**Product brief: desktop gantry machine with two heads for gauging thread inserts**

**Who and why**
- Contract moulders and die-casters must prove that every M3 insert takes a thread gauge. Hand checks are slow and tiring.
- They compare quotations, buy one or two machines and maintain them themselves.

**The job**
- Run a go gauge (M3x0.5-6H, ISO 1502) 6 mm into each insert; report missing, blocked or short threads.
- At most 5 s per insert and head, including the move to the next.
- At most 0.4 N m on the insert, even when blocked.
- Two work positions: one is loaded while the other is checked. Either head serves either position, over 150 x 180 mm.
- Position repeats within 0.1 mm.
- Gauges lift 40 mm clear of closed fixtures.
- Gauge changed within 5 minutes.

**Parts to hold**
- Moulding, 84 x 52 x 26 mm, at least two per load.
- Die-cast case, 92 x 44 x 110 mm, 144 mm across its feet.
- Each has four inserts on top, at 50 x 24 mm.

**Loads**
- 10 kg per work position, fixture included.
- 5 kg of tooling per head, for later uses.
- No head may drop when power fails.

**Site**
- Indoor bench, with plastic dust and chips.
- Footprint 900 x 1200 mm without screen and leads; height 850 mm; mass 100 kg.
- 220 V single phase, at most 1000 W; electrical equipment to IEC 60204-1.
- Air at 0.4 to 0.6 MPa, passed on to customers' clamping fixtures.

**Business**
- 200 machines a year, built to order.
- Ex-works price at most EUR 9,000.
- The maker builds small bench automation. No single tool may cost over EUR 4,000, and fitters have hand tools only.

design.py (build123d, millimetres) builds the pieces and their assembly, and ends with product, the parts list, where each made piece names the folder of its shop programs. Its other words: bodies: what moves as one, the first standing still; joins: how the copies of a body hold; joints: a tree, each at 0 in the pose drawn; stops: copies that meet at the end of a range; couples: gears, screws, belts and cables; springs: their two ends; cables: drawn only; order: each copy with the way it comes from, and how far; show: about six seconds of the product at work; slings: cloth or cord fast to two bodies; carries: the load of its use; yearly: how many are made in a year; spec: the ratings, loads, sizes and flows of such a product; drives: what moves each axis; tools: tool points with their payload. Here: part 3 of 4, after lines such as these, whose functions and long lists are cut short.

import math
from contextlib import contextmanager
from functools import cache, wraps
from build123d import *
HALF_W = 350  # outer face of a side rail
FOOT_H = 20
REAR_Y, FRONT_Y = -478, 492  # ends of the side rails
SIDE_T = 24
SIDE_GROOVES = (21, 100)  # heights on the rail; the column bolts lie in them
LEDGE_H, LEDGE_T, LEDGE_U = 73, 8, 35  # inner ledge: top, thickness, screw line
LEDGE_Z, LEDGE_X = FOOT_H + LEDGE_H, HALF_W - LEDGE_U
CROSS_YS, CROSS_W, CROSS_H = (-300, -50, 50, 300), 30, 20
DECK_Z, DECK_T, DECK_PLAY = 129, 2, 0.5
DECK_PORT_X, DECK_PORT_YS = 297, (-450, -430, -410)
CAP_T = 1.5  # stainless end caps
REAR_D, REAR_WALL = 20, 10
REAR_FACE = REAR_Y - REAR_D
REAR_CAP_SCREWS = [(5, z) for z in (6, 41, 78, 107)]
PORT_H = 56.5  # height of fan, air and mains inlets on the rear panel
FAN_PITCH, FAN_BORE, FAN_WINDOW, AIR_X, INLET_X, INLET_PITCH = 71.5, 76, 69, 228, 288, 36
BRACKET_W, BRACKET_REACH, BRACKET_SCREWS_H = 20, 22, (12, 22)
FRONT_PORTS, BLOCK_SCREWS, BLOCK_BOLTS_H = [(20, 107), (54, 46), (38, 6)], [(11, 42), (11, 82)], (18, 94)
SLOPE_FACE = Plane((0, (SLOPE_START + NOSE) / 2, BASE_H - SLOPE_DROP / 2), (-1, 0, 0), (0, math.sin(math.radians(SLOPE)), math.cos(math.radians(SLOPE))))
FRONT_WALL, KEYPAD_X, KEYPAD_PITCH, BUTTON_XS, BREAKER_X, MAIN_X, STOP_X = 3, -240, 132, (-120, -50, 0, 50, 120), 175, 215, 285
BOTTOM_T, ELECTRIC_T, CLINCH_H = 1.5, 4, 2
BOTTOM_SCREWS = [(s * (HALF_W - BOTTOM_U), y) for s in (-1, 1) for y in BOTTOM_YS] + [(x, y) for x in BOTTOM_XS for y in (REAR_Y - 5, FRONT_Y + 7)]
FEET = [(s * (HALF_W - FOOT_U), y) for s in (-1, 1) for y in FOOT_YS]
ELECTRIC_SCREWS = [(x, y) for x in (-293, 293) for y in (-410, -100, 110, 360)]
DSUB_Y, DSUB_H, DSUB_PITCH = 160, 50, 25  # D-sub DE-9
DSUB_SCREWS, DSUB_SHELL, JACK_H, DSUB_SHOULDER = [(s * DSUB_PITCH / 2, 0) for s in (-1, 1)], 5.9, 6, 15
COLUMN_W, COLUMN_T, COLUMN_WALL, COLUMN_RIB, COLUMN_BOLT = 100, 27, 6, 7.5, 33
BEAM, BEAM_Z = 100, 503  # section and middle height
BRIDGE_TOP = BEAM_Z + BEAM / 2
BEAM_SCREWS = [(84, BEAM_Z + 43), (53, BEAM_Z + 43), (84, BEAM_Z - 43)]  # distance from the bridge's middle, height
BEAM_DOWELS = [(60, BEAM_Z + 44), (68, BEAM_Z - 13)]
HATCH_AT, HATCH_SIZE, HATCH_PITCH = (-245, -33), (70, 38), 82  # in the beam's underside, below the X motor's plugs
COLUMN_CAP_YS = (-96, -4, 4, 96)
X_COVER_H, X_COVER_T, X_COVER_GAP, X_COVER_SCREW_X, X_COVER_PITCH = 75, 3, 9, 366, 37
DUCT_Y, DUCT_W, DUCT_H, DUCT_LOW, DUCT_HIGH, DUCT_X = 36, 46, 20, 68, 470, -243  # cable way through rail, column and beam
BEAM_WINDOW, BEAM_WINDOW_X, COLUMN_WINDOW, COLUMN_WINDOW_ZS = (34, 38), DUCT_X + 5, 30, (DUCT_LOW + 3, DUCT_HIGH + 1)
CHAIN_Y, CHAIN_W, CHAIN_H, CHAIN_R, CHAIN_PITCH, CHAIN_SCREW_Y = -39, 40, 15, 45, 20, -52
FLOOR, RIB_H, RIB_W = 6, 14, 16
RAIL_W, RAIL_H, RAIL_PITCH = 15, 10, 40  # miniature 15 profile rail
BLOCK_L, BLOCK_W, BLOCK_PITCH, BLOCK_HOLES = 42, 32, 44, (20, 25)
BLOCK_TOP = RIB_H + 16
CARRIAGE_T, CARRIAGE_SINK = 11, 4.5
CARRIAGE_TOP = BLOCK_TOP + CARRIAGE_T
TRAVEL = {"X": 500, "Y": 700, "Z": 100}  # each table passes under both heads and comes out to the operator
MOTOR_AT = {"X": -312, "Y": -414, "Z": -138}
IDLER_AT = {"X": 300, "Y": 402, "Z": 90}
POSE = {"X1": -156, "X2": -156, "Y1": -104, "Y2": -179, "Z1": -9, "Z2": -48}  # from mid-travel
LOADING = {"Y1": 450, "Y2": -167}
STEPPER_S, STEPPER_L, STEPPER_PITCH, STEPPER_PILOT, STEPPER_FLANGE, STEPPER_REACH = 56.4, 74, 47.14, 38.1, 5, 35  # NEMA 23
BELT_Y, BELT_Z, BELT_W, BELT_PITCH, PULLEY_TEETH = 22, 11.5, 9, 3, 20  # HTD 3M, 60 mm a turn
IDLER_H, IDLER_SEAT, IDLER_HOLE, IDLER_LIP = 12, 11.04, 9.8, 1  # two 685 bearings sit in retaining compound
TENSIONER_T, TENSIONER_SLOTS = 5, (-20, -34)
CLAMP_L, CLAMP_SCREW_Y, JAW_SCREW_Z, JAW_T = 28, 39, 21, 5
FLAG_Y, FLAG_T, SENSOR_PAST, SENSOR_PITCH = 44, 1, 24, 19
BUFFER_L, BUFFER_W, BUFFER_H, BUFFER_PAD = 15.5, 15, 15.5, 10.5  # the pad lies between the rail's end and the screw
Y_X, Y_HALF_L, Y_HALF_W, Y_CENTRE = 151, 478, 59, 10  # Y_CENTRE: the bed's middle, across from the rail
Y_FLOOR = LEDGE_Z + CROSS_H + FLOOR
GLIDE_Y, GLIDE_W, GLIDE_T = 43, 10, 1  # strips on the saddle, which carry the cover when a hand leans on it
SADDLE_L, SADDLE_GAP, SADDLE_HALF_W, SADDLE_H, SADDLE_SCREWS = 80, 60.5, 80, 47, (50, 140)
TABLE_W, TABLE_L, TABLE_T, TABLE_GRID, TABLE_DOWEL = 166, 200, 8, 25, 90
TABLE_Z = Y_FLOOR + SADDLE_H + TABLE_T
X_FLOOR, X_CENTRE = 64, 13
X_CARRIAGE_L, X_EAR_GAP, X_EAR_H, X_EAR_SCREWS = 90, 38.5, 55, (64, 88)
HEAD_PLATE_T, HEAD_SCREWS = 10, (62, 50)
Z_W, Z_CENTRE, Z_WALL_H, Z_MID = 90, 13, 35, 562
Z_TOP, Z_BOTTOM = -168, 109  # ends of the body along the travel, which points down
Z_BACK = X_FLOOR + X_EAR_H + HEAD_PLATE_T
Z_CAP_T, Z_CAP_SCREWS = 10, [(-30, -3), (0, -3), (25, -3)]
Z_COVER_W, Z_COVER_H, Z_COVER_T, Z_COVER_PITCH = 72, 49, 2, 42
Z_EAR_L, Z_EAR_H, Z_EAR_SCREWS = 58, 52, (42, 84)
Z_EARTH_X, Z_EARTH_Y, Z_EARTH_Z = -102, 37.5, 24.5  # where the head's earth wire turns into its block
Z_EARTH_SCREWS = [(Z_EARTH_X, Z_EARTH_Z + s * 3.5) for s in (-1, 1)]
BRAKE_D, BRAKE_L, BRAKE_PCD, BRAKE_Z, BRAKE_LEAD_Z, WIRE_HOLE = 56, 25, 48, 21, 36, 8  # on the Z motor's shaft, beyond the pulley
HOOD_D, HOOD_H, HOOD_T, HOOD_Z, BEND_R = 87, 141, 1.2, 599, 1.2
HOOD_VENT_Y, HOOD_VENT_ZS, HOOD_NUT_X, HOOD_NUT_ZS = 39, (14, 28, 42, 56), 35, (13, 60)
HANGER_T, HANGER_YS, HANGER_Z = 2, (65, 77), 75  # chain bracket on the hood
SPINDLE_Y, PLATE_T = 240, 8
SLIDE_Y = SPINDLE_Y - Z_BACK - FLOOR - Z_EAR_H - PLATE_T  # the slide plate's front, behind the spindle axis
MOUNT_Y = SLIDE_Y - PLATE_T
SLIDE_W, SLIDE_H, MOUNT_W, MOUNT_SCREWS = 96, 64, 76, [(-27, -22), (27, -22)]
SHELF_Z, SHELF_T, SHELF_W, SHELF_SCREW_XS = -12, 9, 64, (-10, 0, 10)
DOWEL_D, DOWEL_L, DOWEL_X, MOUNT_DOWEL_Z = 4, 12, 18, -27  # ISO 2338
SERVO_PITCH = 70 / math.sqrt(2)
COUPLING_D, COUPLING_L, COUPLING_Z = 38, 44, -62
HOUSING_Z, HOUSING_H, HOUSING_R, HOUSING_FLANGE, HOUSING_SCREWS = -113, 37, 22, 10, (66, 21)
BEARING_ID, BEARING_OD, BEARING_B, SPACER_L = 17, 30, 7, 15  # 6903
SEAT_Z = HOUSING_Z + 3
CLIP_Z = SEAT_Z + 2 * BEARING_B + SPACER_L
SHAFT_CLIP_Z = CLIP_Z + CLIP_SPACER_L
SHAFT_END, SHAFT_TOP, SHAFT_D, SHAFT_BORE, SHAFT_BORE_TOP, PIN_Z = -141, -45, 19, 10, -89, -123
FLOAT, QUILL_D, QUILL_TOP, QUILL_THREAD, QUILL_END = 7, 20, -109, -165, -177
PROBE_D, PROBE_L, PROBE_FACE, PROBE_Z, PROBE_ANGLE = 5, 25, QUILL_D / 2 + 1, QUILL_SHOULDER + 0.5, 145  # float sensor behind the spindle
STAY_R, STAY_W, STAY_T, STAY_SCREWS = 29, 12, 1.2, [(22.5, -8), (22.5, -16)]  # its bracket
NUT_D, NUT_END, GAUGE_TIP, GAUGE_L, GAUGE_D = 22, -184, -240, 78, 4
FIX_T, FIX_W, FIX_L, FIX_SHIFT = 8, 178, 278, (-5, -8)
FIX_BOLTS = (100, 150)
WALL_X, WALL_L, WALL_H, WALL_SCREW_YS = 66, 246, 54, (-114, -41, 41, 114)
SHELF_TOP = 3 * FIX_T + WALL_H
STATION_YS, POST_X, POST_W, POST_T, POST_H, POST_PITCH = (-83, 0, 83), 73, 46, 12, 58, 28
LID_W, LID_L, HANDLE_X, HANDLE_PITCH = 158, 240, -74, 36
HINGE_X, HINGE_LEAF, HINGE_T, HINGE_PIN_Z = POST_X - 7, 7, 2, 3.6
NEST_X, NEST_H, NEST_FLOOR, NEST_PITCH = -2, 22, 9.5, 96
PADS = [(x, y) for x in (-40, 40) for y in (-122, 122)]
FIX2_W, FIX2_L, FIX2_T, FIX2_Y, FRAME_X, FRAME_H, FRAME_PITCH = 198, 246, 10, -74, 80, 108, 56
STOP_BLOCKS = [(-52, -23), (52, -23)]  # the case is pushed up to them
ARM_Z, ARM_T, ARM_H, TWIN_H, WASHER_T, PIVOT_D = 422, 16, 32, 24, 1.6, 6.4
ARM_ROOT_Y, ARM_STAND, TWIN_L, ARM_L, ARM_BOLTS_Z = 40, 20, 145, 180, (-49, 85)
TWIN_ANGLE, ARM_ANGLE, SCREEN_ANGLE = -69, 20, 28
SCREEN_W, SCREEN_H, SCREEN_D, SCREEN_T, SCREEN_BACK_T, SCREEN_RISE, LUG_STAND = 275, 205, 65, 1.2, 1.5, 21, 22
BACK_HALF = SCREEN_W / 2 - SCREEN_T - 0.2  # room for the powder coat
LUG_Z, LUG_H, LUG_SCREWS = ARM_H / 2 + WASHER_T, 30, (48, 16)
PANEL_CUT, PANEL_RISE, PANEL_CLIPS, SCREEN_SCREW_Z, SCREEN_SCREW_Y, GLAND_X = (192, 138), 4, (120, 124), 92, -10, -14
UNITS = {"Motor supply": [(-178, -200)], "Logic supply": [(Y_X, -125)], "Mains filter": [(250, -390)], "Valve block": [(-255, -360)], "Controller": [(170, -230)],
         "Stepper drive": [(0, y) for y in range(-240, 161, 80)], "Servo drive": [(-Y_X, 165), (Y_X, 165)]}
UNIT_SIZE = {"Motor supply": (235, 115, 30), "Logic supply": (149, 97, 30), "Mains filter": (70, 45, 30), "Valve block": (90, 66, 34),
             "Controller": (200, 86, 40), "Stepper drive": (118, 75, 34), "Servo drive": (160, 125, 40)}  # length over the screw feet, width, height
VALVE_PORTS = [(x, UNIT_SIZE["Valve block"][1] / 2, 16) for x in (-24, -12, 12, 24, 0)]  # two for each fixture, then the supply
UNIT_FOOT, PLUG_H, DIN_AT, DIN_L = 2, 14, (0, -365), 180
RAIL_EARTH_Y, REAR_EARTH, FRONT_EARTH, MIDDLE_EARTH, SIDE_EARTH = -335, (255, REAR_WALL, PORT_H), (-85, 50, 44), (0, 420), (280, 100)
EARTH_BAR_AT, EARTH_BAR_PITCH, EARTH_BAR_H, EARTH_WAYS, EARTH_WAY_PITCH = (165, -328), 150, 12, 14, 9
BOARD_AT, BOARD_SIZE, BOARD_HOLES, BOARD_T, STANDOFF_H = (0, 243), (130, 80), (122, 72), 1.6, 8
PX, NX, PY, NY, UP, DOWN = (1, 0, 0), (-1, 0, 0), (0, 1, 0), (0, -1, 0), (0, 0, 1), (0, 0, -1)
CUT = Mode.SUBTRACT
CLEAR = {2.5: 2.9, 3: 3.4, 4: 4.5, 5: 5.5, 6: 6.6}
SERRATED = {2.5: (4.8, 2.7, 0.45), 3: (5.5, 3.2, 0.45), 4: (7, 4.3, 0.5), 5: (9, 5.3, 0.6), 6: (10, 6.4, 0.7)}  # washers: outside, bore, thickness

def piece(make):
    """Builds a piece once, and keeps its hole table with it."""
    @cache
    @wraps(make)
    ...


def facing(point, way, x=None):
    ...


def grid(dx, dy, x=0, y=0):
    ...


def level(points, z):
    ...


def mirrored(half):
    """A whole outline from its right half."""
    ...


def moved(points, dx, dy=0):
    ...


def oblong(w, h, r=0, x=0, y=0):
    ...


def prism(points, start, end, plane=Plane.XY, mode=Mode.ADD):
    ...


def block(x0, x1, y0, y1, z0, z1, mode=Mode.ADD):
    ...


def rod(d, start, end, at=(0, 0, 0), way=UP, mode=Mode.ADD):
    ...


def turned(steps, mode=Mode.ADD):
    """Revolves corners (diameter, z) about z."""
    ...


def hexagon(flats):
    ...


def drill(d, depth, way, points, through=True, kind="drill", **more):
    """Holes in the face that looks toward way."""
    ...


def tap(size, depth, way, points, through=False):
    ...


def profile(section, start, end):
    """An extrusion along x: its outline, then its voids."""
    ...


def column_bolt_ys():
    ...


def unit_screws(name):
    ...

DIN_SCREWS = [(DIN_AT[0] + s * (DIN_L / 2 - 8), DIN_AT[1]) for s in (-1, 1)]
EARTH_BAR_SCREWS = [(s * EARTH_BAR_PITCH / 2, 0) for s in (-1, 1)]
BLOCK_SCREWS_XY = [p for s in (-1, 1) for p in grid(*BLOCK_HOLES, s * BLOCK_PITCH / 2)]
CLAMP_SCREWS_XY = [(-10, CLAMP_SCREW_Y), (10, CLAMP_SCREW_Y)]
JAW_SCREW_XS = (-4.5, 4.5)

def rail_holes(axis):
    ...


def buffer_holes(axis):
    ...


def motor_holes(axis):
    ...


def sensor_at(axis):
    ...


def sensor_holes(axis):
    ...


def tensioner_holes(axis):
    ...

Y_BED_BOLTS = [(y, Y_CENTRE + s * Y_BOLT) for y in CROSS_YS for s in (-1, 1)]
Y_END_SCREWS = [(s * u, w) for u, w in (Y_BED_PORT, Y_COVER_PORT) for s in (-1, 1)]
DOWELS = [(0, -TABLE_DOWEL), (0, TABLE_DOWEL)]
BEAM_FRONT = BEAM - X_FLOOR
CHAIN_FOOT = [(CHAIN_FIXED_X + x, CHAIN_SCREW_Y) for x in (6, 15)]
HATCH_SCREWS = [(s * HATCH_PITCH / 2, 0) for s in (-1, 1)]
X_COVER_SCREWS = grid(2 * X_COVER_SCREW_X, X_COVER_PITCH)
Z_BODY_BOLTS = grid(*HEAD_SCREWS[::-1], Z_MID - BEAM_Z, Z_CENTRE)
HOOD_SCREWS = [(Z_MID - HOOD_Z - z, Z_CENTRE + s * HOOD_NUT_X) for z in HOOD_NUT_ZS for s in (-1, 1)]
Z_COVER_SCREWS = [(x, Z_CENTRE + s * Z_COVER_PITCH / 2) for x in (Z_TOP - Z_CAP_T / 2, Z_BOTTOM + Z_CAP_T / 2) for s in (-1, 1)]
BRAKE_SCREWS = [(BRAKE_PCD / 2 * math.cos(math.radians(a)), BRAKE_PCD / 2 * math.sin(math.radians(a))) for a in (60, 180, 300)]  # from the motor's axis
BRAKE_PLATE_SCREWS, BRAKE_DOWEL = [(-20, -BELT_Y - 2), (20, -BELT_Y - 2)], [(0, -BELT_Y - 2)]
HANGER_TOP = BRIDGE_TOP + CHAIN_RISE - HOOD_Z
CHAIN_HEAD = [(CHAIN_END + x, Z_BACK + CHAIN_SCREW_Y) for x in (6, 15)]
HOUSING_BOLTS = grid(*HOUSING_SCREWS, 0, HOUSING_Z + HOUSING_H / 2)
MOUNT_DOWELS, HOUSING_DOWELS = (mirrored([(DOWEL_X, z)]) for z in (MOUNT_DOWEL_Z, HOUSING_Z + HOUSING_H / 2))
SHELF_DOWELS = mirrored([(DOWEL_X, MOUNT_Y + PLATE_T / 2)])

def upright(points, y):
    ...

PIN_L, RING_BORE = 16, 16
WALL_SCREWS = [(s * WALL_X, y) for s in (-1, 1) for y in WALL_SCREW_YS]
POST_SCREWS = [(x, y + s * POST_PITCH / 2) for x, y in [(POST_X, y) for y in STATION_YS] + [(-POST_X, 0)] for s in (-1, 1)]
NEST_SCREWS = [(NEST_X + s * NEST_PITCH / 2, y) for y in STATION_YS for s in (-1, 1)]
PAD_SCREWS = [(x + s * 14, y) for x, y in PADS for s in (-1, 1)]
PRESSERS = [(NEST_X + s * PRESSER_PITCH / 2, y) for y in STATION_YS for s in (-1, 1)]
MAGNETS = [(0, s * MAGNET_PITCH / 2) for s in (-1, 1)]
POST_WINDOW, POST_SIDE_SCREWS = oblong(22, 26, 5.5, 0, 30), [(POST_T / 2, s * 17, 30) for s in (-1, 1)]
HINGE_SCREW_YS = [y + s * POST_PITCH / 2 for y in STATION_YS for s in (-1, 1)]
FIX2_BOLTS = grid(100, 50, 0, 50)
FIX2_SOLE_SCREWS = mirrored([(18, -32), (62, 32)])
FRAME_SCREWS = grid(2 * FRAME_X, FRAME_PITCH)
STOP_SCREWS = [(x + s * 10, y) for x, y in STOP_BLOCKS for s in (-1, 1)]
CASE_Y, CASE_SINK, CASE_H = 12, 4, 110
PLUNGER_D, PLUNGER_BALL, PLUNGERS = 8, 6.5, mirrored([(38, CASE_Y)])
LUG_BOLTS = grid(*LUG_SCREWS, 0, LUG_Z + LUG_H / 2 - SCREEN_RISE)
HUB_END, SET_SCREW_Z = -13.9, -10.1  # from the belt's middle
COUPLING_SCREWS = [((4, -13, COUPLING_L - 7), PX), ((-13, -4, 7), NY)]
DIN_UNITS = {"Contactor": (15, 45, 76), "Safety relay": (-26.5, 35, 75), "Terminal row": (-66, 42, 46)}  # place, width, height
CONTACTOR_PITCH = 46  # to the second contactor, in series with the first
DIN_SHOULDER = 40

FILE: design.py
@cache
def make_din_unit(name):
    _, width, height = DIN_UNITS[name]
    with BuildPart() as unit:
        profile([mirrored([(17.5, 7.5), (17.5, 6.5), (17, 6.5), (17.8, 4), (40, 4), (40, DIN_SHOULDER), (22, DIN_SHOULDER), (22, height)])], -width / 2, width / 2)
    return unit.part


@piece
def make_earth_tag():
    with BuildPart() as tag:
        prism(oblong(9, 20, 4, 0, -5.5), 0, 1)
        drill(CLEAR[4], 1, UP, [(0, 0, 1)])
    return tag.part


@piece
def make_earth_stud():
    with BuildPart() as stud:
        turned([(0, 0), (4, 0), (4, 9.5), (3.1, 10), (0, 10)])
    return stud.part


EARTH_WAY_XS = [(k - (EARTH_WAYS - 1) / 2) * EARTH_WAY_PITCH for k in range(EARTH_WAYS)]


@piece
def make_earth_bar():
    with BuildPart() as bar:
        prism(oblong(EARTH_BAR_PITCH + 10, 10, 1), 0, UNIT_FOOT)
        prism(oblong(EARTH_BAR_PITCH - 14, 10, 1), 0, EARTH_BAR_H)
        drill(3.2, 8, UP, [(x, 0, EARTH_BAR_H) for x in EARTH_WAY_XS])
        drill(CLEAR[4], UNIT_FOOT, UP, level(EARTH_BAR_SCREWS, UNIT_FOOT))
    return bar.part


def hexagon_post(flats, height, tapped_depth):
    with BuildPart() as post:
        prism(hexagon(flats), 0, height)
        rod(3, -4, 0)
        tap(3, tapped_depth, UP, [(0, 0, height)])
    return post.part


@piece
def make_standoff():
    return hexagon_post(5.5, STANDOFF_H, 5.5)


@piece
def make_jack_post():
    return hexagon_post(4.8, JACK_H, 4.6)


PANEL_DEPTH = 30


@piece
def make_touch_panel():
    with BuildPart() as panel:
        prism(oblong(203, 149, 3), 0, 5)
        chamfer(panel.edges().group_by(Axis.Z)[-1], 1)
        block(-78, 78, -40, 48, 4, 5, CUT)
        prism(oblong(PANEL_CUT[0] - 1, PANEL_CUT[1] - 1, 2), -PANEL_DEPTH, 0)
        tap(4, 9, DOWN, level(grid(*PANEL_CLIPS), -PANEL_DEPTH))
    return panel.part


@piece
def make_display_glass():
    with BuildPart() as glass:
        block(-78, 78, -40, 48, 4, 4.8)
    return glass.part


@piece
def make_panel_clip():
    reach = PANEL_DEPTH - SCREEN_T
    with BuildPart() as clip:
        profile([[(-5, 0), (9, 0), (9, -reach), (12, -reach), (12, 2), (-5, 2)]], -6, 6)
        drill(CLEAR[4], 2, UP, [(0, 0, 2)])
    return clip.part


@piece
def make_cable_gland():
    with BuildPart() as gland:
        turned([(7, -8), (12, -8), (12, 0), (16, 0), (16, 3), (12, 5), (7, 5)])
    return gland.part


@piece
def make_inline_plug():
    with BuildPart() as plug:
        block(-14, 0, -8, 8, -16, 16)
        block(-12, -2, -6, 6, -22, 22)
        block(-16.5, -14, -2.5, 2.5, -8, 10)  # latch
        block(-15, -1, -9, 9, 11.5, 14)  # tie
    return plug.part


@piece
def make_cable_tie():
    with BuildPart() as tie:
        block(-3.5, 0, -7, 7, -7, 7)
        prism(oblong(7.4, 18.4, 3.5, -7), -1.3, 1.3)
        block(-9, -4.5, -13, -9, -2.2, 2.2)  # head
        prism(oblong(5.4, 16.4, 2.5, -7), -1.3, 1.3, mode=CUT)
    return tie.part


# ---------------------------------------------------------------- assembly, step by step
places, bodies, joins, joints, couples, stops, springs, cables, drives, tools, slings = {}, {"frame": []}, [], [], [], [], [], [], [], [], []

open_steps = [[]]
SCREW_KINDS = {"Cap": "ISO4762", "Button": "ISO7380", "Countersunk": "ISO10642", "Set": "ISO4026"}


class Bench:
    """A frame of reference, and the body that pieces fitted in it belong to."""

    def __init__(self, place=Location(), body="frame"):
        self.place, self.body = place, body

    def at(self, place=Location(), body=None):
        return Bench(self.place * place, body or self.body)

    def point(self, *p):
        return [round(v, 3) for v in (self.place * Pos(*p)).position]

    def way(self, way):
        return [round(v, 6) for v in (self.place * Pos(*way)).position - self.place.position]

    def stop(self, *p):
        return self.body, self.point(*p)

    def add(self, name, *spots):
        """Places copies of a piece, and gives their names."""
        names = []
        for spot in spots or [Location()]:
            places.setdefault(name, []).append(self.place * spot)
            names.append(f"{name}-{len(places[name])}")
        bodies.setdefault(self.body, []).extend(names)
        return names

    def step(self, names, way, travel=80):
        open_steps[-1].append({"put": list(names), "from": self.way(way), "travel": travel} if open_steps[-1] else {"put": list(names)})
        return names

    def fit(self, name, way, *spots, travel=80):
        return self.step(self.add(name, *spots), way, travel)

    def screws(self, kind, size, way, points, clear=6):
        return self.fit(f"{kind} screw {size}", way, *[facing(p, way) for p in points], travel=float(size.split("x")[1]) + clear)

    def bonding_screws(self, kind, size, way, points):
        """Screws whose first carries a serrated washer: it bites through the anodising, and earths the piece from the bare thread."""
        d, length = size[1:].split("x")
        seat, washer = facing(points[0], way), f"Serrated washer M{d}"
        with self.group(f"bonding screw M{d} {len(places.get(washer, [])) + 1}", way, float(length) + 6):
            self.fit(f"{kind} screw {size}", way, seat * Pos(0, 0, SERRATED[float(d)][2]))
            self.fit(washer, -Vector(way), seat, travel=30)
        self.screws(kind, size, way, points[1:])

    def dowels(self, owner, way, points):
        """Pins pressed half their length into the face that looks toward way."""
        pins = self.fit("Dowel", way, *[facing(p, way) * Pos(0, 0, -DOWEL_L / 2) for p in points], travel=20)
        joins.extend([pin, owner, "press"] for pin in pins)

    def lock_nuts(self, size, way, points):
        self.fit(f"Lock nut M{size}", way, *[facing(p, way) for p in points], travel=20)

    def clinch(self, size, sheet, way, points):
        for nut in self.fit(f"Clinch nut M{size}", way, *[facing(p, way) for p in points], travel=10):
            joins.append([nut, sheet, "press"])

    def through_panel(self, name, size, wall, spots):
        """A fitting from the panel's face, and its nut from behind."""
        way = Plane(spots[0]).z_dir
        rings = self.add("Release ring", *spots) if name == "Air fitting" else []
        fittings = self.add(name, *spots)
        self.step(fittings + rings, way, 60)
        joins.extend([*pair, "snap"] for pair in zip(rings, fittings))
        self.fit(f"Panel nut M{size}", -way, *[spot * facing((0, 0, -wall), DOWN) for spot in spots], travel=42)

    @contextmanager
    def group(self, name, way, travel=200):
        """What is fitted inside is built aside, and comes from way as one."""
        open_steps.append([])
        yield
        steps = open_steps.pop()
        open_steps[-1].append({"group": name, "steps": steps})
        self.step(["@" + name], way, travel)

    def joint(self, name, kind, on, at, axis, **more):
        joints.append({"name": name, "type": kind, "on": on.body, "moves": self.body, "at": self.point(*at), "axis": self.way(axis), **more})


def glue(names, other):
    joins.extend([name, other, "glue"] for name in names)


def shifts(points):
    return [Pos(*p) for p in points]


WORLD = Bench()
SIDE = {1: WORLD, 2: WORLD.at(Rot(0, 0, 180))}
MODULE = {}
for side, half in SIDE.items():
    MODULE[f"Y{side}"] = half.at(facing((Y_CENTRE - Y_X, 0, Y_FLOOR), UP, PY))
    MODULE[f"X{side}"] = half.at(facing((0, -X_FLOOR, BEAM_Z - X_CENTRE), NY, PX))
    MODULE[f"Z{side}"] = half.at(facing((POSE[f"X{side}"] - Z_CENTRE, -Z_BACK - FLOOR, Z_MID), NY, DOWN), f"X{side} carriage")
HOOD = {side: half.at(Pos(POSE[f"X{side}"], -Z_BACK, HOOD_Z), f"X{side} carriage") for side, half in SIDE.items()}
HEAD = {side: half.at(Pos(POSE[f"X{side}"], -SPINDLE_Y, Z_MID - POSE[f"Z{side}"]), f"Z{side} carriage") for side, half in SIDE.items()}
TABLE = {side: WORLD.at(Pos(*half.point(-Y_X, POSE[f"Y{side}"], TABLE_Z)), f"Y{side} carriage") for side, half in SIDE.items()}
REAR, FRONT = WORLD.at(Pos(0, REAR_FACE, FOOT_H)), WORLD.at(Pos(0, FRONT_Y, FOOT_H))
ELECTRICS = WORLD.at(Pos(0, 0, FOOT_H + BOTTOM_T + CLINCH_H + ELECTRIC_T))
INLET, DSUB = REAR.at(facing((INLET_X, 0, PORT_H), NY, PX)), WORLD.at(facing((HALF_W, DSUB_Y, FOOT_H + DSUB_H), PX, PY))
DECK_EARTHS = {"middle deck": MIDDLE_EARTH, "right deck": SIDE_EARTH, "left deck": (-SIDE_EARTH[0], SIDE_EARTH[1])}
EARTH = {**{name: WORLD.at(facing((*spot, DECK_Z), DOWN, NX)) for name, spot in DECK_EARTHS.items()},
         **{name: WORLD.at(Pos(s * LEDGE_X, RAIL_EARTH_Y, LEDGE_Z) * Rot(0, 0, -90 * s)) for name, s in (("right rail", 1), ("left rail", -1))},
         "rear panel": REAR.at(facing(REAR_EARTH, PY, PX)), "front panel": FRONT.at(facing(FRONT_EARTH, NY, UP))}
ARM_ROOT = WORLD.at(Pos(HALF_W + COLUMN_T, ARM_ROOT_Y, ARM_Z))
TWIN = ARM_ROOT.at(Pos(ARM_STAND, 0) * Rot(0, 0, TWIN_ANGLE), "inner arm")
ARM = TWIN.at(Pos(TWIN_L, 0) * Rot(0, 0, ARM_ANGLE - TWIN_ANGLE), "outer arm")
LUG = ARM.at(Pos(ARM_L, 0) * Rot(0, 0, SCREEN_ANGLE - ARM_ANGLE), "screen")
SCREEN = LUG.at(Pos(0, -LUG_STAND, SCREEN_RISE))


def fit_bearing(name, inner, outer, spot, way):
    return inner.step(inner.add(name + " inner ring", spot) + outer.add(name + " outer ring", spot), way, 60)


def fit_earth(name, sheet=None):
    """A ring terminal on bare metal: the spot is masked where the piece is anodised."""
    if sheet:
        joins.append([*EARTH[name].fit("Earth stud", DOWN, Pos(0, 0, -DECK_T)), sheet, "press"])
    EARTH[name].fit("Earth tag", UP)
    EARTH[name].fit("Toothed washer", UP, Pos(0, 0, 1))
    if sheet:
        EARTH[name].lock_nuts(4, UP, [(0, 0, 1.5)])
    else:
        EARTH[name].screws("Button", "M4x6", UP, [(0, 0, 1.5)], 80)


def fit_stepper(name):
    """The motor of one linear axis; gives its pulley."""
    axis, bed = name[0], MODULE[name]
    motor = bed.at(Pos(MOTOR_AT[axis], BELT_Y, -FLOOR))
    rotor = motor.at(body=name + " rotor")
    with bed.group(name + " motor", DOWN, 120):
        case, shaft = motor.step(motor.add("Stepper") + rotor.add("Stepper shaft"), UP)
        hub = rotor.at(Pos(0, 0, FLOOR + BELT_Z))
        pulley, = hub.fit("Pulley", UP)
        hub.screws("Set", "M4x4", PX, [(7.5, 0, SET_SCREW_Z)])  # on the flat; both go in with thread locker
        hub.screws("Set", "M4x4", PY, [(0, 8, SET_SCREW_Z)])
    bed.screws("Cap", "M4x10", DOWN, level(motor_holes(axis), -FLOOR - STEPPER_FLANGE))
    rotor.joint(name + " motor", "hinge", bed, (0, 0, 0), UP)
    # 1.2 N m on a pitch radius of 9.55 gives 125 N; in closed loop three quarters of it is held for good
    drives.append({"joint": name, "by": [case, shaft], "rated": 94, "peak": 125, "speed": 400 if axis == "Z" else 500, "brake": axis == "Z"})
    return pulley


def fit_linear_drive(name, carriage, pulley):
    """Guide, belt, idler, sensor and carriage of one linear axis."""
    axis, bed = name[0], MODULE[name]
    slide = bed.at(Pos(POSE[name], 0), name + " carriage")
    axle = bed.at(Pos(IDLER_AT[axis], BELT_Y))
    wheel = axle.at(body=name + " idler")

    blocks = slide.add("Guide block", *[Pos(s * BLOCK_PITCH / 2, 0, RIB_H) for s in (-1, 1)])
    bed.step(bed.add(axis + " guide rail", Pos(0, 0, RIB_H)) + blocks, UP)
    for covered in (False, True):
        bed.screws("Cap", "M3x12", UP, [(x, y, RIB_H + RAIL_H - 4.5) for x, y in rail_holes(axis) if (abs(x - POSE[name]) < BLOCK_PITCH + 4) == covered])
    open_steps[-1][-1]["aside"] = {slider: bed.way((TRAVEL[axis] / 2 - POSE[name], 0, 0)) for slider in blocks}  # run to the rail's end for the last screws
    buffers = bed.fit("Buffer", UP, *[facing((x, y, RIB_H), UP, (-x, 0, 0)) for x, y in buffer_holes(axis)])
    bed.screws("Cap", "M6x25", UP, level(buffer_holes(axis), RIB_H + BUFFER_H))
    bed.fit("Home sensor", UP, Pos(sensor_at(axis), FLAG_Y))
    bed.screws("Button", "M3x8", UP, level(sensor_holes(axis), 3))

    # The belt goes over the flanges while the tensioner is off its screws, and is then drawn to 40 N a strand
    with bed.group(name + " belt, idler and clamp", UP):
        axle.fit("Tensioner", UP)
        with bed.group(name + " idler wheel", UP):
            idler, = wheel.fit("Idler", UP, Pos(0, 0, BELT_Z - IDLER_H / 2))
            for z in (BELT_Z, BELT_Z - 5):
                joins.append([fit_bearing("Idler bearing", axle, wheel, Pos(0, 0, z), DOWN)[1], idler, "glue"])
        axle.fit("Shim ring", UP, Pos(0, 0, BELT_Z + 5))
        axle.screws("Button", "M5x16", UP, [(0, 0, BELT_Z + 6)])  # with thread locker
        belt, = bed.fit(axis + " belt", UP, Pos(MOTOR_AT[axis], BELT_Y, BELT_Z - BELT_W / 2))
        slide.fit("Belt clamp", PY)
        jaw, = slide.fit("Belt jaw", UP)
        slide.fit("Home flag", PY, facing((0, FLAG_Y + FLAG_T / 2, 0), NY, PX))
        slide.screws("Cap", "M3x20", PY, [(x, FLAG_Y + FLAG_T / 2, JAW_SCREW_Z) for x in JAW_SCREW_XS])
    bed.screws("Button", "M4x10", UP, level(tensioner_holes(axis), TENSIONER_T))
    runner, = slide.fit(carriage, UP)
    slide.screws("Cap", "M3x10", UP, level(BLOCK_SCREWS_XY, CARRIAGE_TOP - CARRIAGE_SINK))
    slide.screws("Cap", "M3x12", UP, level(CLAMP_SCREWS_XY, CARRIAGE_TOP - CARRIAGE_SINK))
    if axis == "Y":
        glue(slide.fit("Glide strip", UP, *[Pos(0, Y_CENTRE + s * GLIDE_Y, CARRIAGE_TOP) for s in (-1, 1)]), runner)

    ends = [s * TRAVEL[axis] / 2 - POSE[name] for s in (-1, 1)]
    slide.joint(name, "slide", bed, (0, 0, BLOCK_TOP - 8), PX, range=ends)
    stops.extend({"joint": name, "at": end, "between": list(pair)} for end, pair in zip(ends, zip(blocks, buffers)))
    wheel.joint(name + " idler", "hinge", bed, (0, 0, BELT_Z), UP)
    couples.append({"follows": name + " motor", "drive": name, "ratio": -360 / (PULLEY_TEETH * BELT_PITCH), "between": [pulley, jaw], "belt": belt})
    couples.append({"follows": name + " idler", "drive": name + " motor", "between": [idler, pulley], "belt": belt})
    return slide


def build_y_module(side):
    bed = MODULE[f"Y{side}"]
    with bed.group(f"Y{side} module", UP):
        bed.fit("Y bed", UP)
        fit_linear_drive(f"Y{side}", "Saddle", fit_stepper(f"Y{side}"))
    bed.bonding_screws("Button", "M5x16", UP, level(Y_BED_BOLTS, 0))
    cover = bed.at(Pos(0, Y_CENTRE))
    with bed.group(f"Y{side} cover with ends", UP):
        cover.fit("Y cover", UP)
        for s in (-1, 1):
            end = cover.at(facing((s * Y_HALF_L, 0, 0), (s, 0, 0), (0, s, 0)))
            end.fit("Y end plate", UP)
            end.screws("Button", "M3x8", UP, level(Y_END_SCREWS[2:], CAP_T))
    for s in (-1, 1):
        cover.screws("Button", "M3x8", (s, 0, 0), [(s * (Y_HALF_L + CAP_T), y, z) for y, z in Y_END_SCREWS[:2]])
    table = TABLE[side]
    with table.group(f"pinned table {side}", UP):
        plate, = table.fit("Table", UP)
        joins.extend([pin, plate, "press"] for pin in table.fit("Table dowel", UP, *shifts(level(DOWELS, -TABLE_T))))
    table.screws("Cap", "M5x12", UP, level(grid(*SADDLE_SCREWS[::-1]), -5.2))


def build_base():
    rails = {side: half.at(facing((HALF_W, 0, FOOT_H), UP, PY)) for side, half in SIDE.items()}
    right, = rails[1].fit("Right rail", UP)
    WORLD.fit("Cross member", UP, *[Pos(0, y, LEDGE_Z) for y in CROSS_YS])
    WORLD.bonding_screws("Cap", "M6x20", UP, [(LEDGE_X, y, LEDGE_Z + CROSS_H - 8) for y in CROSS_YS])
    left, = rails[2].fit("Left rail", NY)
    WORLD.bonding_screws("Cap", "M6x20", UP, [(-LEDGE_X, -y, LEDGE_Z + CROSS_H - 8) for y in CROSS_YS])
    for side, rail in zip(SIDE, (right, left)):
        joins.append([*rails[side].fit("Duct liner", PY, facing((DUCT_Y, SIDE_T, DUCT_LOW - FOOT_H), PY, PX)), rail, "snap"])
    joins.append([*rails[1].fit("Cable bush", PY, facing((DSUB_Y, SIDE_T, DSUB_H), PY)), right, "snap"])
    fit_earth("right rail")
    fit_earth("left rail")
    for side in SIDE:
        build_y_module(side)

    with WORLD.group("electrics", DOWN):
        floor, = WORLD.fit("Bottom plate", UP, Pos(0, 0, FOOT_H))
        WORLD.clinch(4, floor, UP, level(ELECTRIC_SCREWS, FOOT_H + BOTTOM_T))
        ELECTRICS.fit("Electrical plate", UP, Pos(0, 0, -ELECTRIC_T))
        ELECTRICS.screws("Button", "M4x8", UP, level(ELECTRIC_SCREWS, 0))
        for name, spots in UNITS.items():
            units = ELECTRICS.fit(name, UP, *shifts(spots))
            ELECTRICS.screws("Button", "M4x6", UP, level(unit_screws(name), UNIT_FOOT))
            # The terminal strips plug onto their units' pins
            joins.extend([*pair, "press"] for pair in zip(ELECTRICS.fit(name + " terminals", UP, *shifts(spots)), units))
        rail, = ELECTRICS.fit("DIN rail", UP, Pos(*DIN_AT))
        ELECTRICS.screws("Button", "M4x5", UP, level(DIN_SCREWS, 1))
        ELECTRICS.fit("Earth bar", UP, Pos(*EARTH_BAR_AT))
        ELECTRICS.screws("Button", "M4x6", UP, level(moved(EARTH_BAR_SCREWS, *EARTH_BAR_AT), UNIT_FOOT))
        for name, (x, _, _) in DIN_UNITS.items():
            joins.append([*ELECTRICS.fit(name, UP, Pos(DIN_AT[0] + x, DIN_AT[1])), rail, "snap"])
        joins.append([*ELECTRICS.fit("Contactor", UP, Pos(DIN_AT[0] + DIN_UNITS["Contactor"][0] + CONTACTOR_PITCH, DIN_AT[1])), rail, "snap"])
        ELECTRICS.fit("Standoff", UP, *shifts(grid(*BOARD_HOLES, *BOARD_AT)))
        ELECTRICS.fit("IO board", UP, Pos(*BOARD_AT, STANDOFF_H))
        ELECTRICS.screws("Button", "M3x6", UP, level(grid(*BOARD_HOLES, *BOARD_AT), STANDOFF_H + BOARD_T))
    WORLD.screws("Button", "M4x10", DOWN, level(BOTTOM_SCREWS[:-4], FOOT_H))
    WORLD.fit("Foot", DOWN, *shifts(level(FEET, FOOT_H)))

    # The base is wired from above before the decks slide in
    with WORLD.group("middle deck", PY, 1000):
        fit_earth("middle deck", *WORLD.fit("Middle deck", UP, Pos(0, 0, DECK_Z)))
    for name, s, spot in (("right deck", 1, Pos(0, 0, DECK_Z)), ("left deck", -1, Pos(0, 0, DECK_Z + DECK_T) * Rot(0, 180, 0))):
        with WORLD.group(name, NY, 1000):
            fit_earth(name, *WORLD.fit("Side deck", UP, spot))
            ports = [Pos(s * DECK_PORT_X, y, DECK_Z + DECK_T) for y in DECK_PORT_YS]
            WORLD.through_panel("Air fitting", 12, DECK_T, ports[:2])
            WORLD.through_panel("Deck socket", 12, DECK_T, ports[2:])

    with REAR.group("rear end", NY):
        REAR.fit("Rear panel", NY)
        REAR.fit("Panel bracket", PY, *[Pos(s * LEDGE_X, REAR_WALL, LEDGE_H) for s in (-1, 1)])
        REAR.screws("Cap", "M3x12", PY, [(s * LEDGE_X, REAR_WALL + 7, LEDGE_H + h) for s in (-1, 1) for h in BRACKET_SCREWS_H])
        vent = REAR.at(facing((0, 0, PORT_H), NY, PX))
        vent.fit("Fan", DOWN, facing((0, 0, -REAR_WALL), DOWN, PX))
        vent.fit("Fan guard", UP)
        vent.screws("Button", "M4x45", UP, level(grid(FAN_PITCH, FAN_PITCH), 1.6))
        vent.lock_nuts(4, DOWN, level(grid(FAN_PITCH, FAN_PITCH), -REAR_WALL - 25))
        REAR.through_panel("Air fitting", 12, REAR_WALL, [facing((AIR_X, 0, PORT_H), NY)])
        fit_earth("rear panel")
        inlet, = INLET.fit("Mains inlet", UP)
        INLET.screws("Button", "M3x10", UP, [(s * INLET_PITCH / 2, 0, 3) for s in (-1, 1)])
    REAR.screws("Cap", "M5x16", DOWN, [(s * LEDGE_X, REAR_WALL + BRACKET_REACH, LEDGE_H - LEDGE_T) for s in (-1, 1)], 80)

    FRONT.fit("Panel block", PY, *[Pos(s * (HALF_W - 8), 0) for s in (-1, 1)])
    FRONT.screws("Cap", "M5x20", PY, [(s * (HALF_W - 8), 10, h) for s in (-1, 1) for h in BLOCK_BOLTS_H])
    with FRONT.group("control panel", PY):
        FRONT.fit("Front panel", PY)
        desk = FRONT.at(Location(SLOPE_FACE))
        desk.through_panel("Push button", 19, FRONT_WALL, [Pos(x, 0) for x in BUTTON_XS])
        desk.through_panel("Stop button", 22, FRONT_WALL, [Pos(STOP_X, 0)])
        desk.through_panel("Main switch", 22, FRONT_WALL, [Pos(MAIN_X, 0)])
        desk.fit("Breaker", DOWN, Pos(BREAKER_X, 0), travel=30)
        desk.fit("Panel nut M12", UP, Pos(BREAKER_X, 0))
        fit_earth("front panel")
        desk.fit("Keypad", UP, Pos(KEYPAD_X, 0))
        desk.screws("Button", "M3x8", UP, [(KEYPAD_X + s * KEYPAD_PITCH / 2, 0, 5) for s in (-1, 1)])
    for end, cap, holes in ((REAR, "Rear cap", REAR_CAP_SCREWS), (FRONT, "Front cap", FRONT_PORTS + BLOCK_SCREWS)):
        for s, x in ((1, HALF_W), (-1, -HALF_W - CAP_T)):
            end.fit(cap, (s, 0, 0), facing((x, 0, 0), PX, PY))
            end.screws("Button", "M3x8", (s, 0, 0), [(s * (HALF_W + CAP_T), y, z) for y, z in holes])

    WORLD.screws("Button", "M4x8", DOWN, level(BOTTOM_SCREWS[-4:], FOOT_H))

    DSUB.fit("Screen socket", UP)
    DSUB.fit("Jack post", UP, *shifts(level(DSUB_SCREWS, 1)))
    DSUB.fit("Screen plug", UP)
    DSUB.screws("Cap", "M3x12", UP, level(DSUB_SCREWS, DSUB_SHOULDER))
    joins.append([*INLET.fit("Mains plug", UP), inlet, "press"])  # its spring contacts hold it, and a hand pulls it out


def fit_columns(side):
    half = SIDE[side]
    half.fit("Plain column", PX, facing((HALF_W, -COLUMN_W / 2, 0), PX, UP))
    with half.group(f"lined column {side}", PX):
        post, = half.fit("Cable column", PX, facing((HALF_W, COLUMN_W / 2, 0), PX, UP))
        glue(half.fit("Column liner", NX, *[facing((HALF_W, DUCT_Y, z), NX, UP) for z in COLUMN_WINDOW_ZS]), post)
    for end in (-1, 1):
        half.bonding_screws("Cap", "M6x20", PX, [(HALF_W + COLUMN_WALL, end * y, FOOT_H + h) for y in column_bolt_ys()[2:] for h in SIDE_GROOVES])


def screw_beams(side):
    for end in (-1, 1):
        SIDE[side].bonding_screws("Cap", "M4x16", PX, [(HALF_W + COLUMN_WALL, end * y, z) for y, z in BEAM_SCREWS])


def build_bridge():
    """The beams go onto the right columns by their dowels, and the left columns close the bridge from outside."""
    slides = {}
    fit_columns(1)
    with WORLD.group("beams", NX):
        for side, half in SIDE.items():
            with MODULE[f"X{side}"].group(f"X{side} module", UP):
                girder, = MODULE[f"X{side}"].fit("Beam", UP)
                for s in (-1, 1):
                    half.dowels(girder, (s, 0, 0), [(s * HALF_W, -y, z) for y, z in BEAM_DOWELS])
                joins.append([*half.fit("Beam grommet", UP, Pos(BEAM_WINDOW_X, CHAIN_Y, BRIDGE_TOP)), girder, "snap"])
                slides[side] = fit_linear_drive(f"X{side}", "X carriage", fit_stepper(f"X{side}"))
    screw_beams(1)
    fit_columns(2)
    screw_beams(2)

    for side, slide in slides.items():
        beam = MODULE[f"X{side}"]
        hatch = beam.at(facing((HATCH_AT[0], X_CENTRE - BEAM / 2, HATCH_AT[1]), NY, PX))  # shut once the cables are drawn up and the X motor is plugged in
        hatch.fit("Beam hatch", UP, travel=20)
        hatch.screws("Button", "M3x6", UP, level(HATCH_SCREWS, CAP_T))
        face = beam.at(Pos(0, X_CENTRE, BEAM_FRONT))
        face.fit("Cover spacer", UP, *[Pos(s * X_COVER_SCREW_X, 0) for s in (-1, 1)])
        face.fit("X cover", UP, Pos(0, 0, X_COVER_GAP))
        face.screws("Countersunk", "M4x20", UP, level(X_COVER_SCREWS, X_COVER_GAP + X_COVER_T))
        slide.fit("Head plate", UP, Pos(0, X_CENTRE, X_EAR_H))
        slide.screws("Cap", "M5x12", UP, level(grid(*X_EAR_SCREWS, 0, X_CENTRE), X_EAR_H + HEAD_PLATE_T - 6))
    for half in SIDE.values():
        top = half.at(Pos(HALF_W + COLUMN_T / 2, 0, BRIDGE_TOP))
        top.fit("Column cap", UP)
        top.screws("Button", "M3x8", UP, [(0, y, CAP_T) for y in COLUMN_CAP_YS])


def build_z_module(side):
    body, hood = MODULE[f"Z{side}"], HOOD[side]
    axis = body.at(Pos(MOTOR_AT["Z"], BELT_Y))
    with body.group(f"pinned Z body {side}", UP):
        shell, = body.fit("Z body", UP)
        axis.dowels(shell, UP, level(BRAKE_DOWEL, RIB_H))
    body.screws("Button", "M5x16", UP, level(Z_BODY_BOLTS, 0))
    pulley = fit_stepper(f"Z{side}")
    glue(hood.fit("Inline plug", PY, facing((0, 0, HEAD_PLUG_Z), PX, NY)), shell)
    with hood.group(f"hood {side}", PY):
        sheet, = hood.fit("Hood", PY)
        hood.clinch(3, sheet, PY, [(s * HOOD_NUT_X, HOOD_T, z) for s in (-1, 1) for z in HOOD_NUT_ZS])
        hood.clinch(3, sheet, NX, [(Z_W / 2 - HOOD_T, y, HANGER_Z) for y in HANGER_YS])
        hood.fit("Chain bracket", PX)
        hood.screws("Button", "M3x6", PX, [(Z_W / 2 + HANGER_T, y, HANGER_Z) for y in HANGER_YS])
    body.bonding_screws("Button", "M3x10", UP, level(HOOD_SCREWS, 0))
    joins.append([*body.fit("Wire bush", UP, Pos(Z_EARTH_X, Z_EARTH_Y)), shell, "snap"])
    body.fit("Earth block", UP)
    body.bonding_screws("Button", "M2.5x10", PY, [(x, Z_CENTRE + Z_W / 2, z) for x, z in Z_EARTH_SCREWS])
    fit_linear_drive(f"Z{side}", "Z carriage", pulley)
    # Without power the brake's 1.5 N m holds 157 N at the belt; the slide weighs 24 N, and 73 N with its rated load
    axis.fit("Brake plate", UP)
    axis.screws("Cap", "M3x10", UP, level(BRAKE_PLATE_SCREWS, BRAKE_Z - 3.4))
    brake = axis.at(Pos(0, 0, BRAKE_Z))
    brake.step(brake.add("Z brake") + brake.at(body=f"Z{side} rotor").add("Z brake disc"), UP)
    brake.screws("Button", "M3x30", UP, level(BRAKE_SCREWS, BRAKE_L))
    for way, x, face in ((NX, Z_TOP - Z_CAP_T, Z_TOP - Z_CAP_T), (PX, Z_BOTTOM, Z_BOTTOM + Z_CAP_T)):
        body.fit("Z cap", way, facing((x, Z_CENTRE, 0), PX, PY))
        body.screws("Button", "M3x16", way, [(face, Z_CENTRE + y, z) for y, z in Z_CAP_SCREWS])
    body.fit("Z cover", UP, Pos(0, 0, Z_COVER_H))
    body.screws("Button", "M3x8", UP, level(Z_COVER_SCREWS, Z_COVER_H + Z_COVER_T))
    for name, spot in zip(("Power plug", "Encoder plug"), shifts(INLINE_PLUGS)):
        glue(hood.fit(name, NX, spot), shell)  # each plug is held by a cable tie on an adhesive pad
    glue(hood.fit("Cable tie", NX, Pos(-Z_W / 2, (INLINE_PLUGS[0][1] + INLINE_PLUGS[1][1]) / 2, TIE_Z)), shell)


def fit_chain(side):
    beam_top, hood = SIDE[side].at(Pos(0, 0, BRIDGE_TOP)), HOOD[side]
    chain, = beam_top.fit("Cable chain", PY, travel=30)
    beam_top.screws("Countersunk", "M3x8", UP, level(CHAIN_FOOT, 3))
    hood.screws("Countersunk", "M3x10", UP, level(CHAIN_HEAD, HANGER_TOP + 3))
    hood.lock_nuts(3, DOWN, level(CHAIN_HEAD, HANGER_TOP - HANGER_T))
    slings.append([chain, "frame", hood.body])  # a chain of stiff, pinned links that rolls in one plane, fast to beam and head


INLINE_PLUGS = [(-Z_W / 2, -21, 24), (-Z_W / 2, -32, -22)]  # on the Z body's side
TIE_Z = 62
HEAD_PLUG_Z = 22  # under the hood, for the brake and both sensors


def build_spindle(side):
    head = HEAD[side]
    rotor, quill = head.at(body=f"spindle {side}"), head.at(body=f"quill {side}")
    with head.group(f"pinned slide plate {side}", NY):
        carrier, = head.fit("Slide plate", NY)
        head.dowels(carrier, NY, upright(MOUNT_DOWELS, SLIDE_Y))
    head.screws("Cap", "M4x12", NY, upright(grid(*Z_EAR_SCREWS[::-1]), SLIDE_Y + 4.2))
    with head.group(f"pinned spindle plate {side}", NY):
        plate, = head.fit("Spindle plate", NY)
        head.dowels(plate, NY, upright(HOUSING_DOWELS, MOUNT_Y))
        head.dowels(plate, UP, level(SHELF_DOWELS, SHELF_Z))
    head.screws("Cap", "M5x10", NY, upright(MOUNT_SCREWS, MOUNT_Y + 5.2))
    with head.group(f"spindle unit {side}", NY):
        housing, = head.fit("Spindle housing", UP)
        lower = fit_bearing("Spindle bearing", rotor, head, Pos(0, 0, SEAT_Z), UP)
        shaft, = rotor.fit("Spindle shaft", DOWN)
        head.fit("Outer spacer", UP, Pos(0, 0, SEAT_Z + BEARING_B))
        rotor.fit("Inner spacer", UP, Pos(0, 0, SEAT_Z + BEARING_B))
        upper = fit_bearing("Spindle bearing", rotor, head, Pos(0, 0, CLIP_Z - BEARING_B), UP)
        joins.extend([inner, shaft, "press"] for inner, _ in (lower, upper))
        joins.append([*head.fit("Bore circlip", UP, Pos(0, 0, CLIP_Z)), housing, "snap"])
        rotor.fit("Clip spacer", UP, Pos(0, 0, CLIP_Z))
        joins.append([*rotor.fit("Shaft circlip", UP, Pos(0, 0, SHAFT_CLIP_Z)), shaft, "snap"])
        spring, = rotor.fit("Float spring", DOWN, Pos(0, 0, QUILL_TOP))
        stem, = quill.fit("Quill", DOWN)
        pin, = rotor.fit("Cross pin", PX, facing((-PIN_L / 2, 0, PIN_Z), PX))
        joins.append([pin, shaft, "press"])
        rotor.fit("Pin ring", DOWN, Pos(0, 0, PIN_Z))
        collet, = quill.fit("Collet", DOWN)
        gauge, = quill.fit("Thread gauge", DOWN, Pos(0, 0, GAUGE_TIP))
        quill.fit("Collet nut", DOWN)
        joins.append([collet, gauge, "clamp"])
        stay = head.at(Rot(0, 0, PROBE_ANGLE))
        with stay.group(f"float sensor {side}", PX):
            stay.fit("Sensor bracket", PX)
            with stay.group(f"sensor with nut {side}", NX):
                stay.fit("Float sensor", PX, facing((PROBE_FACE, 0, PROBE_Z), PX))
                stay.fit("Sensor nut", NX, facing((STAY_R, 0, PROBE_Z), NX))
            stay.fit("Sensor nut", PX, facing((STAY_R + STAY_T, 0, PROBE_Z), PX))
        stay.screws("Button", "M3x6", DOWN, level(STAY_SCREWS, HOUSING_Z - STAY_T))
    head.screws("Cap", "M5x16", NY, upright(HOUSING_BOLTS, MOUNT_Y - HOUSING_FLANGE))
    clamp = rotor.at(Pos(0, 0, COUPLING_Z))
    coupling, = clamp.fit("Coupling", UP)
    head.fit("Motor shelf", UP)
    flange = head.at(Pos(0, 0, SHELF_Z + SHELF_T))
    flange.screws("Cap", "M4x16", UP, [(x, MOUNT_Y + PLATE_T / 2, 0) for x in SHELF_SCREW_XS])
    case, output = flange.step(flange.add("Servo") + flange.at(body=rotor.body).add("Servo shaft"), UP)
    flange.screws("Cap", "M5x16", UP, level(grid(SERVO_PITCH, SERVO_PITCH), 7))
    for at, way in COUPLING_SCREWS:
        clamp.screws("Cap", "M4x12", way, [at])
    joins.extend([[coupling, shaft, "clamp"], [coupling, output, "clamp"]])

    rotor.joint(f"spindle {side}", "hinge", head, (0, 0, SEAT_Z + BEARING_B), DOWN)
    quill.joint(f"float {side}", "slide", rotor, (0, 0, PIN_Z), UP, range=[0, FLOAT])
    stops.extend({"joint": f"float {side}", "at": at, "between": [stem, other]} for at, other in ((0, pin), (FLOAT, shaft)))
    springs.append({"copy": spring, "from": rotor.stop(0, 0, SHAFT_BORE_TOP), "to": quill.stop(0, 0, QUILL_TOP)})
    drives.append({"joint": f"spindle {side}", "by": [case, output], "rated": 0.64, "peak": 1.9, "speed": 18000, "brake": False})
    tools.append({"on": housing, "at": head.point(0, 0, GAUGE_TIP), "payload_kg": 5})

def build_fixtures():
    table = TABLE[1]
    table.fit("Fixture base", UP)
    with table.group("fixture stand", UP):
        table.fit("Fixture sole", UP, Pos(0, 0, FIX_T))
        table.fit("Fixture wall", UP, *[Pos(s * WALL_X, 0, 2 * FIX_T) for s in (-1, 1)])
        table.screws("Cap", "M4x12", DOWN, level(WALL_SCREWS, FIX_T + 4.2))
    table.screws("Cap", "M5x20", UP, level(grid(*FIX_BOLTS), 2 * FIX_T - 3))
    shelf = table.at(Pos(0, 0, SHELF_TOP))
    with table.group("fixture top", UP):
        shelf.fit("Fixture shelf", UP, Pos(0, 0, -FIX_T))
        shelf.fit("Hinge post", UP, *[Pos(POST_X, y) for y in STATION_YS[::2]])
        shelf.fit("Middle post", UP, Pos(POST_X, 0))
        shelf.at(Pos(POST_X, 0)).screws("Button", "M3x10", PX, POST_SIDE_SCREWS)
        rest, = shelf.fit("Lid rest", UP, Pos(-POST_X, 0))
        shelf.screws("Countersunk", "M4x10", UP, level(moved(MAGNETS, -POST_X), POST_H - FIX_T))
        shelf.screws("Cap", "M4x12", DOWN, level(POST_SCREWS, 4.2 - FIX_T))
        nests = shelf.fit("Nest", UP, *[Pos(NEST_X, y) for y in STATION_YS])
        shelf.screws("Cap", "M4x16", UP, level(NEST_SCREWS, FIX_T))
    shelf.screws("Cap", "M4x12", UP, level(WALL_SCREWS, -4.2))
    shelf.fit("Locating pad", UP, *shifts(PADS))
    shelf.screws("Cap", "M4x12", UP, level(PAD_SCREWS, FIX_T - 4))
    work = shelf.fit("Moulded workpiece", UP, *[Pos(NEST_X, y, NEST_FLOOR) for y in STATION_YS])
    joins.extend([a, b, "rests"] for a, b in zip(work, nests))
    posts = shelf.at(Pos(0, 0, POST_H))
    lid = posts.at(body="lid")
    with table.group("lid with handle", UP):
        plate, = lid.fit("Fixture lid", UP)
        lid.fit("Lid handle", UP, Pos(HANDLE_X, 0))
        lid.screws("Cap", "M3x12", DOWN, [(HANDLE_X, s * HANDLE_PITCH / 2, 3.5 - FIX_T) for s in (-1, 1)])
        glue(lid.fit("Magnet", DOWN, *shifts(level(moved(MAGNETS, -POST_X), -FIX_T))), plate)
        lid.fit("Pressure pad", DOWN, *shifts(level(PRESSERS, -FIX_T)))
        lid.screws("Button", "M4x12", UP, level(PRESSERS, 0))
    hinges = [Pos(HINGE_X, y) for y in STATION_YS]
    posts.step(posts.add("Post leaf", *hinges) + lid.add("Lid leaf", *hinges), UP)
    for leaf, s in ((posts, 1), (lid, -1)):
        leaf.screws("Button", "M3x8", UP, [(HINGE_X + s * HINGE_LEAF, y, HINGE_T) for y in HINGE_SCREW_YS])
    # Two magnets pull the lid shut with 24 N, of which the pads take 10; it opens at the operator's end, and lies back on its hinges
    lid.joint("lid", "hinge", posts, (HINGE_X, 0, HINGE_PIN_Z), PY, range=[0, 179], after={"Y1": LOADING["Y1"]})
    stops.append({"joint": "lid", "at": 0, "between": [plate, rest]})

    table = TABLE[2]
    table.fit("Tall fixture base", UP)
    table.screws("Cap", "M5x12", UP, level(FIX2_BOLTS, FIX2_T - 5.2))
    sole = table.at(Pos(0, FIX2_Y, 2 * FIX2_T))
    with table.group("tall fixture", UP):
        seat, = sole.fit("Tall fixture sole", UP, Pos(0, 0, -FIX2_T))
        sole.fit("Window frame", UP, *[Pos(s * FRAME_X, 0) for s in (-1, 1)])
        sole.screws("Cap", "M4x12", DOWN, level(FRAME_SCREWS, 6.2 - FIX2_T))
    sole.screws("Cap", "M4x12", UP, level(FIX2_SOLE_SCREWS, -6.2))
    sole.fit("Stop block", UP, *shifts(STOP_BLOCKS))
    sole.screws("Cap", "M4x12", UP, level(STOP_SCREWS, 3.8))
    with sole.group("guide plate with plungers", UP):
        guide, = sole.fit("Guide plate", UP, Pos(0, 0, FRAME_H))
        for spot in shifts(level(PLUNGERS, FRAME_H)):
            glue(sole.step(sole.add("Ball plunger", spot) + sole.add("Plunger ball", spot), DOWN)[:1], guide)
    sole.screws("Cap", "M4x12", UP, level(FRAME_SCREWS, FRAME_H + FIX_T - 4.2))
    # The case slides in by hand under the plungers, whose 18 N keep it seated to over 1 g of the table
    joins.append([*sole.fit("Cast workpiece", PY, Pos(0, CASE_Y, -CASE_SINK), travel=130), seat, "rests"])
    tools.extend({"on": f"Table-{side}", "at": TABLE[side].point(0, 0, 0), "payload_kg": 10} for side in SIDE)


def build_screen():
    over, under = Pos(0, 0, ARM_H / 2), Pos(0, 0, -LUG_Z)
    bracket, = ARM_ROOT.fit("Arm bracket", PX)
    ARM_ROOT.screws("Button", "M5x12", PX, [(6, 0, z) for z in ARM_BOLTS_Z])
    with TWIN.group("lower arm", DOWN):
        TWIN.fit("Lower link", UP, Pos(0, 0, -LUG_Z - TWIN_H))
        TWIN.fit("Friction washer", UP, under, Pos(TWIN_L, 0) * under)
    outer, = ARM.fit("Outer link", UP, Pos(0, 0, -ARM_H / 2))
    washers = TWIN.fit("Friction washer", UP, over, Pos(TWIN_L, 0) * over)
    TWIN.fit("Upper link", UP, Pos(0, 0, LUG_Z))
    TWIN.screws("Cap", "M6x65", UP, [(x, 0, LUG_Z + TWIN_H - 7) for x in (0, TWIN_L)])  # the three pivot screws set the friction, and go in with thread locker

    with SCREEN.group("screen back with lug", UP):
        back, = SCREEN.fit("Screen back", PY)
        SCREEN.clinch(4, back, NY, upright(LUG_BOLTS, -SCREEN_BACK_T))
        for s in (-1, 1):
            SCREEN.clinch(3, back, (-s, 0, 0), [(s * (BACK_HALF - SCREEN_BACK_T), SCREEN_SCREW_Y, k * SCREEN_SCREW_Z) for k in (-1, 1)])
        LUG.fit("Screen lug", PY, Pos(0, 0, LUG_Z))
        SCREEN.screws("Cap", "M4x12", PY, upright(LUG_BOLTS, 7))
        washers += LUG.fit("Friction washer", DOWN, over)
    LUG.fit("Friction washer", DOWN, under)
    LUG.screws("Cap", "M6x45", DOWN, [(0, 0, -LUG_Z)])
    with SCREEN.group("screen front", NY):
        SCREEN.fit("Screen box", NY)
        panel = SCREEN.at(facing((0, -SCREEN_D, PANEL_RISE), NY, PX))
        joins.append([*panel.step(panel.add("Display glass") + panel.add("Touch panel"), UP), "glue"])
        panel.fit("Panel clip", DOWN, *[facing((x, y, -PANEL_DEPTH), DOWN, NX if y > 0 else PX) for x, y in grid(*PANEL_CLIPS)])
        panel.screws("Button", "M4x10", DOWN, level(grid(*PANEL_CLIPS), -PANEL_DEPTH - 2))
        SCREEN.through_panel("Cable gland", 12, SCREEN_T, [facing((GLAND_X, -20, -SCREEN_H / 2), DOWN)])
    for s in (-1, 1):
        SCREEN.screws("Button", "M3x6", (s, 0, 0), [(s * SCREEN_W / 2, SCREEN_SCREW_Y, k * SCREEN_SCREW_Z) for k in (-1, 1)])
    # The pivots have no stops of their own: their ranges end short of where the screen meets machine or arm
    TWIN.joint("arm root", "hinge", WORLD, (0, 0, 0), UP, range=[-25, 140], holds_by=[washers[0], bracket])
    ARM.joint("arm elbow", "hinge", TWIN, (0, 0, 0), UP, range=[-120, 70], holds_by=[washers[1], outer])
    LUG.joint("screen swivel", "hinge", ARM, (0, 0, 0), UP, range=[-13, 177], holds_by=[washers[2], outer])


build_base()
build_fixtures()
build_bridge()
for side in SIDE:
    build_z_module(side)
    build_spindle(side)
for side in SIDE:
    fit_chain(side)
build_screen()


RUN_Z = 85  # height of the runs in the base
LANES = (-13.9, -7.8, -1.9, 7.8, 13.9, 19.1, 23.3, 2.8)  # from the chain's middle, 1.1 apart in it: servo (2), head signals, Z motor (2), X motor, X sensor, earth
EARTH_TERMINALS = ("head 1", "left rail", "left deck", "motor supply", "servo drive 1", "front panel", "middle deck", "logic supply", "servo drive 2",
                   "head 2", "right deck", "right rail", "rear panel", "inlet")


def cable(d, *corners, finish="black rubber"):
    """A cable from corner to corner (body, point), each one rounded to 3.3 diameters."""
    points = [Vector(*p) for _, p in corners]
    legs = [b - a for a, b in zip(points, points[1:])]
    through = [(corners[0][0], points[0], legs[0])]
    for (body, _), point, before, after in zip(corners[1:], points[1:], legs, legs[1:]):
        trim = min(3.3 * d * math.tan(math.radians(before.get_angle(after)) / 2), (point - through[-1][1]).length, after.length - 0.5)
        for spot, way in ((point - before.normalized() * trim, before), (point + after.normalized() * trim, after)):
            if (spot - through[-1][1]).length > 0.4:
                through.append((body, spot, way))
    through.append((corners[-1][0], points[-1], legs[-1]))
    cables.append({"d": d, "finish": finish, "through": [[body, [round(v, 2) for v in p], [round(v, 3) for v in way.normalized()]] for body, p, way in through]})


def rise(x, y, z):
    """From a terminal on the electrical plate up to the runs."""
    return [ELECTRICS.stop(x, y, z), WORLD.stop(x, y, RUN_Z)]


def terminal(name, x, k=0):
    _, width, height = UNIT_SIZE[name]
    return rise(UNITS[name][k][0] + x, UNITS[name][k][1] + 6 - width / 2, height)


def din_terminal(name, x, end):
    x, y = DIN_AT[0] + DIN_UNITS[name][0] + x, DIN_AT[1]
    return rise(x, y + end * 32, DIN_SHOULDER) + [WORLD.stop(x, y + end * 58, RUN_Z)]


def board_terminal(x, y):
    return rise(BOARD_AT[0] + x, BOARD_AT[1] + y, STANDOFF_H + BOARD_T)


def valve_port(k):
    port = ELECTRICS.at(Pos(*UNITS["Valve block"][0]) * Pos(*VALVE_PORTS[k]))
    return [port.stop(0, -8, 0), port.stop(0, 25, 0), *run(port.point(0, 25, 0)[:2])]


def earth_bar(name):
    return rise(EARTH_BAR_AT[0] + EARTH_WAY_XS[EARTH_TERMINALS.index(name)], EARTH_BAR_AT[1], EARTH_BAR_H - 8)


def earth(name, reach):
    return [EARTH[name].stop(0, -12, 1), EARTH[name].stop(0, -12, reach)]


def run(*points):
    return [WORLD.stop(x, y, RUN_Z) for x, y in points]


def wire(d, start, end, *via, finish="grey plastic"):
    cable(d, *start, *run(*via), *end[::-1], finish=finish)


BOARD_SENSORS = {name: (x, -31) for name, x in zip(MODULE, (-47, -32, -13, 47, 32, 13))}
BOARD_BRAKES = {1: (-20, -3), 2: (-4, -3)}
BOARD_SUPPLY, BOARD_PLC, BOARD_OUTPUTS = (-48, 30), (-14, 30), [(x, 31) for x in (14, 30, 46)]  # outputs: two valves, fan
DRIVE_OF = {"Y1": 0, "X1": 1, "Z1": 2, "Z2": 3, "X2": 4, "Y2": 5}
